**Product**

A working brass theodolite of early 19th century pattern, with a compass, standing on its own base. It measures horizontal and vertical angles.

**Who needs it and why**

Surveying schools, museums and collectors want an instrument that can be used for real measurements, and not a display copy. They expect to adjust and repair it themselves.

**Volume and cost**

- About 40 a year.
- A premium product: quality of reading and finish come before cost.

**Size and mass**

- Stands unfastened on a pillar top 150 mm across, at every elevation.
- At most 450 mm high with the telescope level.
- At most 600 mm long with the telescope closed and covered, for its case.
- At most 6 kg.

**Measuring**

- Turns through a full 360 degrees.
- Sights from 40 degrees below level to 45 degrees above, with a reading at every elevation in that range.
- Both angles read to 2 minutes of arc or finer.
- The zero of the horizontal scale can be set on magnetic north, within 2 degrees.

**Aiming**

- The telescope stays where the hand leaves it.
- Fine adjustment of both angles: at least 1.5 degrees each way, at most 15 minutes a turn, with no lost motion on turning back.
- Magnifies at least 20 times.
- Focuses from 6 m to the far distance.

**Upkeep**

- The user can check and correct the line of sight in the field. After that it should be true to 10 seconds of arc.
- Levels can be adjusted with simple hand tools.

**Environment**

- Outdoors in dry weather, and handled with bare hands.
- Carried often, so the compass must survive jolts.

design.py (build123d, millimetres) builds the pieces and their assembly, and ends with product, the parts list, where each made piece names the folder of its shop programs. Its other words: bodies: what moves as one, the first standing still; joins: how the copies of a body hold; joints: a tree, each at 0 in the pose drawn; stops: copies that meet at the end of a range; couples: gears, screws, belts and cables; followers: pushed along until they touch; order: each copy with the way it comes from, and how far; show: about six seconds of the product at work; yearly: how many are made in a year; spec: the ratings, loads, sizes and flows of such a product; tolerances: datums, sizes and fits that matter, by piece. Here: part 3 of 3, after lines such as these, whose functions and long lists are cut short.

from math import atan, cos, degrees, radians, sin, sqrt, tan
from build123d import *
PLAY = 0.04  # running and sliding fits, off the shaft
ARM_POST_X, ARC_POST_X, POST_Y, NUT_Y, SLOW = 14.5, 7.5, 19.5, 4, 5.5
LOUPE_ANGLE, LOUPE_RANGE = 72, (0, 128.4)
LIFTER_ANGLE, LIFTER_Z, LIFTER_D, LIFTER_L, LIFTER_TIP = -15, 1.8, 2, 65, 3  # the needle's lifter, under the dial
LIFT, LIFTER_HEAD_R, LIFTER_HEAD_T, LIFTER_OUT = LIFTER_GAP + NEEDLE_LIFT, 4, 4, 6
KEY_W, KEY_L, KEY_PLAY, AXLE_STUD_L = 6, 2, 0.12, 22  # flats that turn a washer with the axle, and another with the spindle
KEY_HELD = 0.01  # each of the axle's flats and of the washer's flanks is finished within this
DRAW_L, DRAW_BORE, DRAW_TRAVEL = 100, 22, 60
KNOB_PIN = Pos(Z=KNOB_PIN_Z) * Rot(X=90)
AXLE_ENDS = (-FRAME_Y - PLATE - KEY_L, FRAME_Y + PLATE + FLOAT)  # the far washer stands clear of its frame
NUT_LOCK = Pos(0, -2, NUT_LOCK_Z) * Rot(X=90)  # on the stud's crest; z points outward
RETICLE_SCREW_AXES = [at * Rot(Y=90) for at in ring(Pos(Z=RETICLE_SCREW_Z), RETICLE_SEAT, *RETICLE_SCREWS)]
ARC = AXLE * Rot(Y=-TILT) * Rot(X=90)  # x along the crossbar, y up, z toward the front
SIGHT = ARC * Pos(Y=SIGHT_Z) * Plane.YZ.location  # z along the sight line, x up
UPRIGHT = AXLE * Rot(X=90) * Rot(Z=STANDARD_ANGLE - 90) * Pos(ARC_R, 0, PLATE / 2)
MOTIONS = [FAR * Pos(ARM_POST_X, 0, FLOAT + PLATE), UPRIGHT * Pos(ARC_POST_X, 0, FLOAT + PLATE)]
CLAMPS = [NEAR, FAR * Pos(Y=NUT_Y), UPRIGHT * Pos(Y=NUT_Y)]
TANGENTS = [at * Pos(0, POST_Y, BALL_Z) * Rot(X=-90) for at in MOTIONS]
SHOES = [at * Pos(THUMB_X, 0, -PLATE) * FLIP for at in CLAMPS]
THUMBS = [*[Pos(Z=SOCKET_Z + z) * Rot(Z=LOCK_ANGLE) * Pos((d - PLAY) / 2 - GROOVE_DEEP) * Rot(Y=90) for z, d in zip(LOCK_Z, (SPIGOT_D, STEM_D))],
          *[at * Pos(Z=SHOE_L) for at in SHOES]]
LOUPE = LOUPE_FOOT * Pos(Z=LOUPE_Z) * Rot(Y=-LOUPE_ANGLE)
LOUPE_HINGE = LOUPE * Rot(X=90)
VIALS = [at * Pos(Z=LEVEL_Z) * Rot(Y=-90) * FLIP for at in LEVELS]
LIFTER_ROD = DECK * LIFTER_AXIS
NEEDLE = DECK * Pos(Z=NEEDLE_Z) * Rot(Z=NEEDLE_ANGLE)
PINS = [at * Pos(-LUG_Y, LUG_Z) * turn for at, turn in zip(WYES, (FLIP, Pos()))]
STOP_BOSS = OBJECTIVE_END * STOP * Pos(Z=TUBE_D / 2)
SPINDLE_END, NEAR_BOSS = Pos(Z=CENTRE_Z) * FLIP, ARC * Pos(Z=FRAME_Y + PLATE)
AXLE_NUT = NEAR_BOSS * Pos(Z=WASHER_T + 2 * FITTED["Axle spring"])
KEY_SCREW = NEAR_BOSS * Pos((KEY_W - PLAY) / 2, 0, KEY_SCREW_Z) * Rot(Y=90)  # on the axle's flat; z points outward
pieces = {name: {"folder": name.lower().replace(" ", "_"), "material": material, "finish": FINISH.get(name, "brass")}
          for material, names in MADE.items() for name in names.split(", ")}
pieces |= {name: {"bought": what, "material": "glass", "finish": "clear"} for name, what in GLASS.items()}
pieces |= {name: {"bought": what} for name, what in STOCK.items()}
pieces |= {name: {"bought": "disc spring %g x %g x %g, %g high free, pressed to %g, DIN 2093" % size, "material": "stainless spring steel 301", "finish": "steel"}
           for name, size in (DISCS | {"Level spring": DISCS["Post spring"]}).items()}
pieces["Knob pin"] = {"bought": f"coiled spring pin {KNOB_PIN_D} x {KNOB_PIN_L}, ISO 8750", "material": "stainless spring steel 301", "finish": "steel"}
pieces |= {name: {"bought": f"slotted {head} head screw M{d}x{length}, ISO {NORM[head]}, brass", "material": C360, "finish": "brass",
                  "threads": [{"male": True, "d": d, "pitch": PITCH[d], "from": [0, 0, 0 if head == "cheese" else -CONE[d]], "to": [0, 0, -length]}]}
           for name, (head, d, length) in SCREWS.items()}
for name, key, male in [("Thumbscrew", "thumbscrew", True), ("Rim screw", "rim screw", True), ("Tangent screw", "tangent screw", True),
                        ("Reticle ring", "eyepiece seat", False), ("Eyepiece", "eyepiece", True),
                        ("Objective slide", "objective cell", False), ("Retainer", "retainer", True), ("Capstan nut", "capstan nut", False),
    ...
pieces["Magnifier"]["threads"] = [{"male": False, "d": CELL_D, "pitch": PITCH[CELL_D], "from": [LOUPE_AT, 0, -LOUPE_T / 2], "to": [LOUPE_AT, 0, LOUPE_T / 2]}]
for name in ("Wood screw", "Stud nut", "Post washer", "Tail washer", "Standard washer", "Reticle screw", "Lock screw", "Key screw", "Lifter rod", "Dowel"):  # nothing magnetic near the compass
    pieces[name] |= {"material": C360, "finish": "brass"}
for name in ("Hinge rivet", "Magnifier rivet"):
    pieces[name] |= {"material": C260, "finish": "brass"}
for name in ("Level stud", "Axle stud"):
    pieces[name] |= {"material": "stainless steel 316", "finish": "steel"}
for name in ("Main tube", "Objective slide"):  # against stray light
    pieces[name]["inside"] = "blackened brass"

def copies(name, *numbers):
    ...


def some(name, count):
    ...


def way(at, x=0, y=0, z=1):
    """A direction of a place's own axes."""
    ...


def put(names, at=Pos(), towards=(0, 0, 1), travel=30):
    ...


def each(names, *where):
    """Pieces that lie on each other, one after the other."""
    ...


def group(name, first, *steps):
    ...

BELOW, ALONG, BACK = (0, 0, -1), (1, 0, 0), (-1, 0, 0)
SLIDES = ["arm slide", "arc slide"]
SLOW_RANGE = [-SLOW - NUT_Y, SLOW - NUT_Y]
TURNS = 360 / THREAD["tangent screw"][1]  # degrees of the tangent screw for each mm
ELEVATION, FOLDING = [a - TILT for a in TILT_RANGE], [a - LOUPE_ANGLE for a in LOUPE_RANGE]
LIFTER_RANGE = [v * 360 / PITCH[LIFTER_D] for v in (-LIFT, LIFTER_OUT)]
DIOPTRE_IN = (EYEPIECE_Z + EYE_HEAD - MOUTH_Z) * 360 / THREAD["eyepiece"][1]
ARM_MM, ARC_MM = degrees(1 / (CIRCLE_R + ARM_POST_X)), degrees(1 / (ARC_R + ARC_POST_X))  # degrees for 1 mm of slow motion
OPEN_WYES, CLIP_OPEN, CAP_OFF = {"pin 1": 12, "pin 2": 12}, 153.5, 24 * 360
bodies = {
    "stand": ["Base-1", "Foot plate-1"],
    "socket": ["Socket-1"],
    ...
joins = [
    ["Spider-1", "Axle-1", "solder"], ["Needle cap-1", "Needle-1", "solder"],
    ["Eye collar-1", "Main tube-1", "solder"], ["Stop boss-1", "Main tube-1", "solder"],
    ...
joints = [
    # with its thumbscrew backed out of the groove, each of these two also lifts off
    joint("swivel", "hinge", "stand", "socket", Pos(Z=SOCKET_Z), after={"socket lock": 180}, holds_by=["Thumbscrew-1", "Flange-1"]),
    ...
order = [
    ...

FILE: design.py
    group("deck", "Alidade-1", put("Spindle-1", travel=45), put(some("Spindle screw", 4)), put("Pivot-1"), put("Lifter-1"), put("Compass box-1"),
          put(some("Box screw", 4), towards=BELOW), put("Lifter rod-1", LIFTER_ROD, travel=LIFTER_L + 10),
          {"put": ["Lifter head-1"], "path": [way(LIFTER_ROD, z=LIFTER_HEAD_T), [0, 0, 30]]}, put("Dial-1"), put(some("Dial screw", 2)), put("Degree ring-1")),
    group("head", "Centre-1", put("Circle-1"), put(some("Circle screw", 4)), put("Fixed clamp-1", CLAMPS[0], ALONG), put("Arm clamp-1", CLAMPS[1], ALONG),
          put("@deck", travel=50), put(some("Clamp screw", 2), towards=BELOW),
          *each(["Keyed washer-2", *some("Spindle spring", 3), "Tail washer-1", "Tail screw-1"], SPINDLE_END)),
    put("@head"), put("Thumbscrew-2", THUMBS[1]), put("Vernier-1, Long vernier-1"), put(some("Vernier screw", 3)),
    group("magnifier", "Magnifier foot-1", put("Magnifier-1"), put("Magnifier rivet-1", LOUPE_HINGE), *each(["Magnifier cell-1", "Magnifier lens-1"], LOUPE)),

    put("@magnifier"), put("Capstan screw-7") | {"aside": dict.fromkeys(bodies["magnifier"], [14, 0, 8])},  # folded down, it is out of the way
    group("needle", "Needle-1", put("Needle cap-1"), put("Jewel-1", towards=BELOW), put("Rider-1", NEEDLE, ALONG, 45)), put("@needle"), put("Cover glass-1"),
    put("Frame-1"), put(some("Dowel", 2)), put(some("Capstan screw", 3)),
    group("arc", "Axle-1", put("Spider-1", ARC, BELOW, 70), put("Semicircle-1", ARC, travel=70), put(some("Arc screw", 3), ARC), put("Axle stud-1", ARC),
          put("Arc clamp-1", UPRIGHT, ALONG)),
    {"put": ["@arc"], "path": [[0, -6, 0], [0, 0, 200]]},
    {"put": ["Standard-1"], "path": [[0, -6, 0], [80, -80, 20]]}, put(some("Standard washer", 2)), put(some("Standard screw", 2)),
    put("Frame-2", ARC, travel=70), put(copies("Dowel", 3, 4)), put(copies("Capstan screw", 4, 5, 6)),
    *each(["Dome washer-1", "End screw-1"], ARC, BELOW), *each(["Keyed washer-1", *some("Axle spring", 2), "Axle nut-1"], ARC),
    put("Lock screw-1", AXLE_NUT * NUT_LOCK, travel=10), put("Key screw-1", KEY_SCREW, travel=10),
    *[step for n, at, screw_at in zip((1, 2), MOTIONS, TANGENTS) for step in (
        group(f"tangent {n}", f"Tangent screw-{n}", *each([f"Bearing post-{n}", *copies("Knob spring", 2 * n - 1, 2 * n), f"Tangent knob-{n}"], screw_at),
              put(f"Knob pin-{n}", screw_at * KNOB_PIN, travel=10), put(f"Nut post-{n}", screw_at, BELOW), put(f"Pinch screw-{n}", at, ALONG)),
        put(f"@tangent {n}", at, travel=20), *[put(copies(name, 2 * n - 1, 2 * n), at, BELOW) for name in ("Post spring", "Post washer", "Post screw")])],
    *[step for n, at in enumerate(SHOES, 1) for step in each([f"Shoe-{n}", f"Rim screw-{n}"], at)],
    put(some("Level stud", 4)), put(some("Stud nut", 4)), put(some("Capstan nut", 4)),
    *[step for n, at in enumerate(VIALS, 1) for step in (
        group(f"level {n}", f"Level tube-{n}", put(f"Plate vial-{n}", at, travel=60), put(f"Level end-{2 * n - 1}", at, BELOW), put(f"Level end-{2 * n}", at),
              put(copies("Plug screw", 2 * n - 1, 2 * n), at, (0, 1, 0))), put(f"@level {n}"))],
    put(copies("Capstan nut", 5, 6, 7, 8)),
    put(some("Front cheek", 2), ARC), put(some("Cheek screw", 2), ARC), put(some("Wye", 2), SIGHT, ALONG),

    put(some("Back cheek", 2), ARC, BELOW), put(some("Stem screw", 4), ARC),
    group("objective", "Objective slide-1", put("Objective-1", SIGHT), put("Retainer-1", SIGHT), put("Objective cap-1", SIGHT)),
    group("eyepiece", "Eyepiece-1", *each(["Drag ring-1", "Eye lens-1", "Spacer-1", "Eye lens-2", "Lens ring-1"], SIGHT)),
    group("reticle", "Reticle ring-1", put("Reticle-1", SIGHT)),
    group("long level", "Long tube-1", put("Level ring-1", SIGHT, BELOW), put("Level ring-2", SIGHT), put("Long vial-1", SIGHT, travel=170)),
    group("telescope", "Main tube-1", put("Collar-1", SIGHT, BELOW, 150), put("Collar-2", SIGHT, travel=120), put("Eye collar-1", SIGHT, BELOW),
          put("Stop boss-1", STOP_BOSS), put(some("Level peg", 2), SIGHT, ALONG), *[put(copies("Level spring", n, n + 3), SIGHT, ALONG) for n in (3, 2, 1)],
          put("@long level", SIGHT, ALONG),
          *[{"put": [f"Capstan nut-{n}"], "path": [way(SIGHT, 4.5, 0, 0), way(SIGHT, z=z), way(SIGHT, 30, 0, 0)]} for n, z in ((9, -15), (10, 15))],
          put("Level cap-1", SIGHT, BELOW, 10), put("Level cap-2", SIGHT, travel=10), put("@objective", SIGHT, travel=DRAW_L + 10), put("Stop screw-1", STOP_BOSS),
          put("@reticle", SIGHT, BELOW), *[put(f"Reticle screw-{n}", SIGHT * at) for n, at in enumerate(RETICLE_SCREW_AXES, 1)],
          put("@eyepiece", SIGHT, BELOW), put("Eye cap-1", SIGHT, BELOW)),
    put("@telescope", SIGHT, ALONG),
    *[step for n, at in enumerate(PINS, 1) for step in (
        group(f"clip {n}", f"Clip-{n}", put(f"Cork pad-{n}", SIGHT, BACK)), put(f"@clip {n}", SIGHT, ALONG), put(f"Hinge rivet-{n}", at),
        group(f"pin {n}", f"Clip pin-{n}", put(f"Pin ring-{n}", at)), put(f"@pin {n}", at))],
]

product = {
    "name": "Brass wye theodolite", "yearly": 40, "pieces": pieces, "bodies": bodies, "joins": joins, "joints": joints, "order": order,
    "couples": [{"follows": slide, "drive": f"tangent {n}", "ratio": -1 / TURNS, "between": [f"Nut post-{n}", f"Tangent screw-{n}"]}
                for n, slide in enumerate(SLIDES, 1)],
    "followers": [{"joint": "lifter", "between": ["Lifter-1", "Lifter rod-1"], "toward": -1},
                  {"joint": "needle.slide", "between": ["Needle cap-1", "Lifter-1"], "toward": -1}],
    "stops": [{"joint": name, "at": end, "between": pair} for name, ends, pair in [
        ("arm slide", SLOW_RANGE, ["Nut post-1", "Alidade-1"]), ("arc slide", SLOW_RANGE, ["Arc clamp-1", "Standard-1"]),
        ("elevation", ELEVATION[:1], ["Front cheek-2", "Standard-1"]), ("elevation", ELEVATION[1:], ["Main tube-1", "Alidade-1"]),
        ("magnifier", FOLDING[:1], ["Magnifier-1", "Magnifier foot-1"]), ("magnifier", FOLDING[1:], ["Magnifier cell-1", "Magnifier foot-1"]),
        ("focus", [0], ["Objective slide-1", "Main tube-1"]), ("focus", [DRAW_TRAVEL], ["Objective slide-1", "Stop screw-1"]),
        ("lifter screw", LIFTER_RANGE[:1], ["Lifter head-1", "Compass box-1"]), ("lifter screw", LIFTER_RANGE[1:], ["Lifter head-1", "Alidade-1"]),
        ("dioptre", [DIOPTRE_IN], ["Eyepiece-1", "Reticle ring-1"]),
        *[(f"clip {n}", [CLIP_OPEN], [f"Clip-{n}", f"Wye-{n}"]) for n in (1, 2)]] for end in ends],
    "show": [
        {"move": {"rim lock": 180, "arm lock": 180, "arc lock": 180}, "seconds": 0.5},
        {"move": {"azimuth": 70, "needle.turn": -70, "elevation": -45}, "seconds": 1.8},
        {"move": {"azimuth": 0, "needle.turn": 0, "elevation": 15}, "seconds": 1.8},
        {"move": {"arm lock": 0, "arc lock": 0, "focus": 20}, "seconds": 0.6},
        {"move": {"tangent 1": TURNS, "azimuth": ARM_MM, "needle.turn": -ARM_MM, "tangent 2": TURNS, "elevation": 15 - ARC_MM}, "seconds": 1},
        {"move": {"magnifier": -LOUPE_ANGLE, "lifter screw": LIFTER_RANGE[0]}, "seconds": 0.6},
    ],
    # the frames are screwed to the bare alidade with the axle running free; the dowel holes are then drilled and reamed through both
    # each knob is drilled with its tangent screw, in a jig that presses its springs
    "tolerances": {"together": [["Frame", "Alidade"], ["Tangent knob", "Tangent screw"]],
                   **{name: {"features": [{"at": [s * width / 2, 2, z], "place": KEY_HELD} for s in (1, -1)]}
                      for name, width, z in [("Axle", KEY_W - PLAY, AXLE_ENDS[0] + KEY_L / 2), ("Keyed washer", KEY_W, KEY_L / 2)]}},
    "spec": {"size": [None, None, 470], "work": [{"drive": f"tangent {n}", "by": "finger", "out": slide, "travel": 2 * SLOW, "newtons": 5} for n, slide in enumerate(SLIDES, 1)]},
}
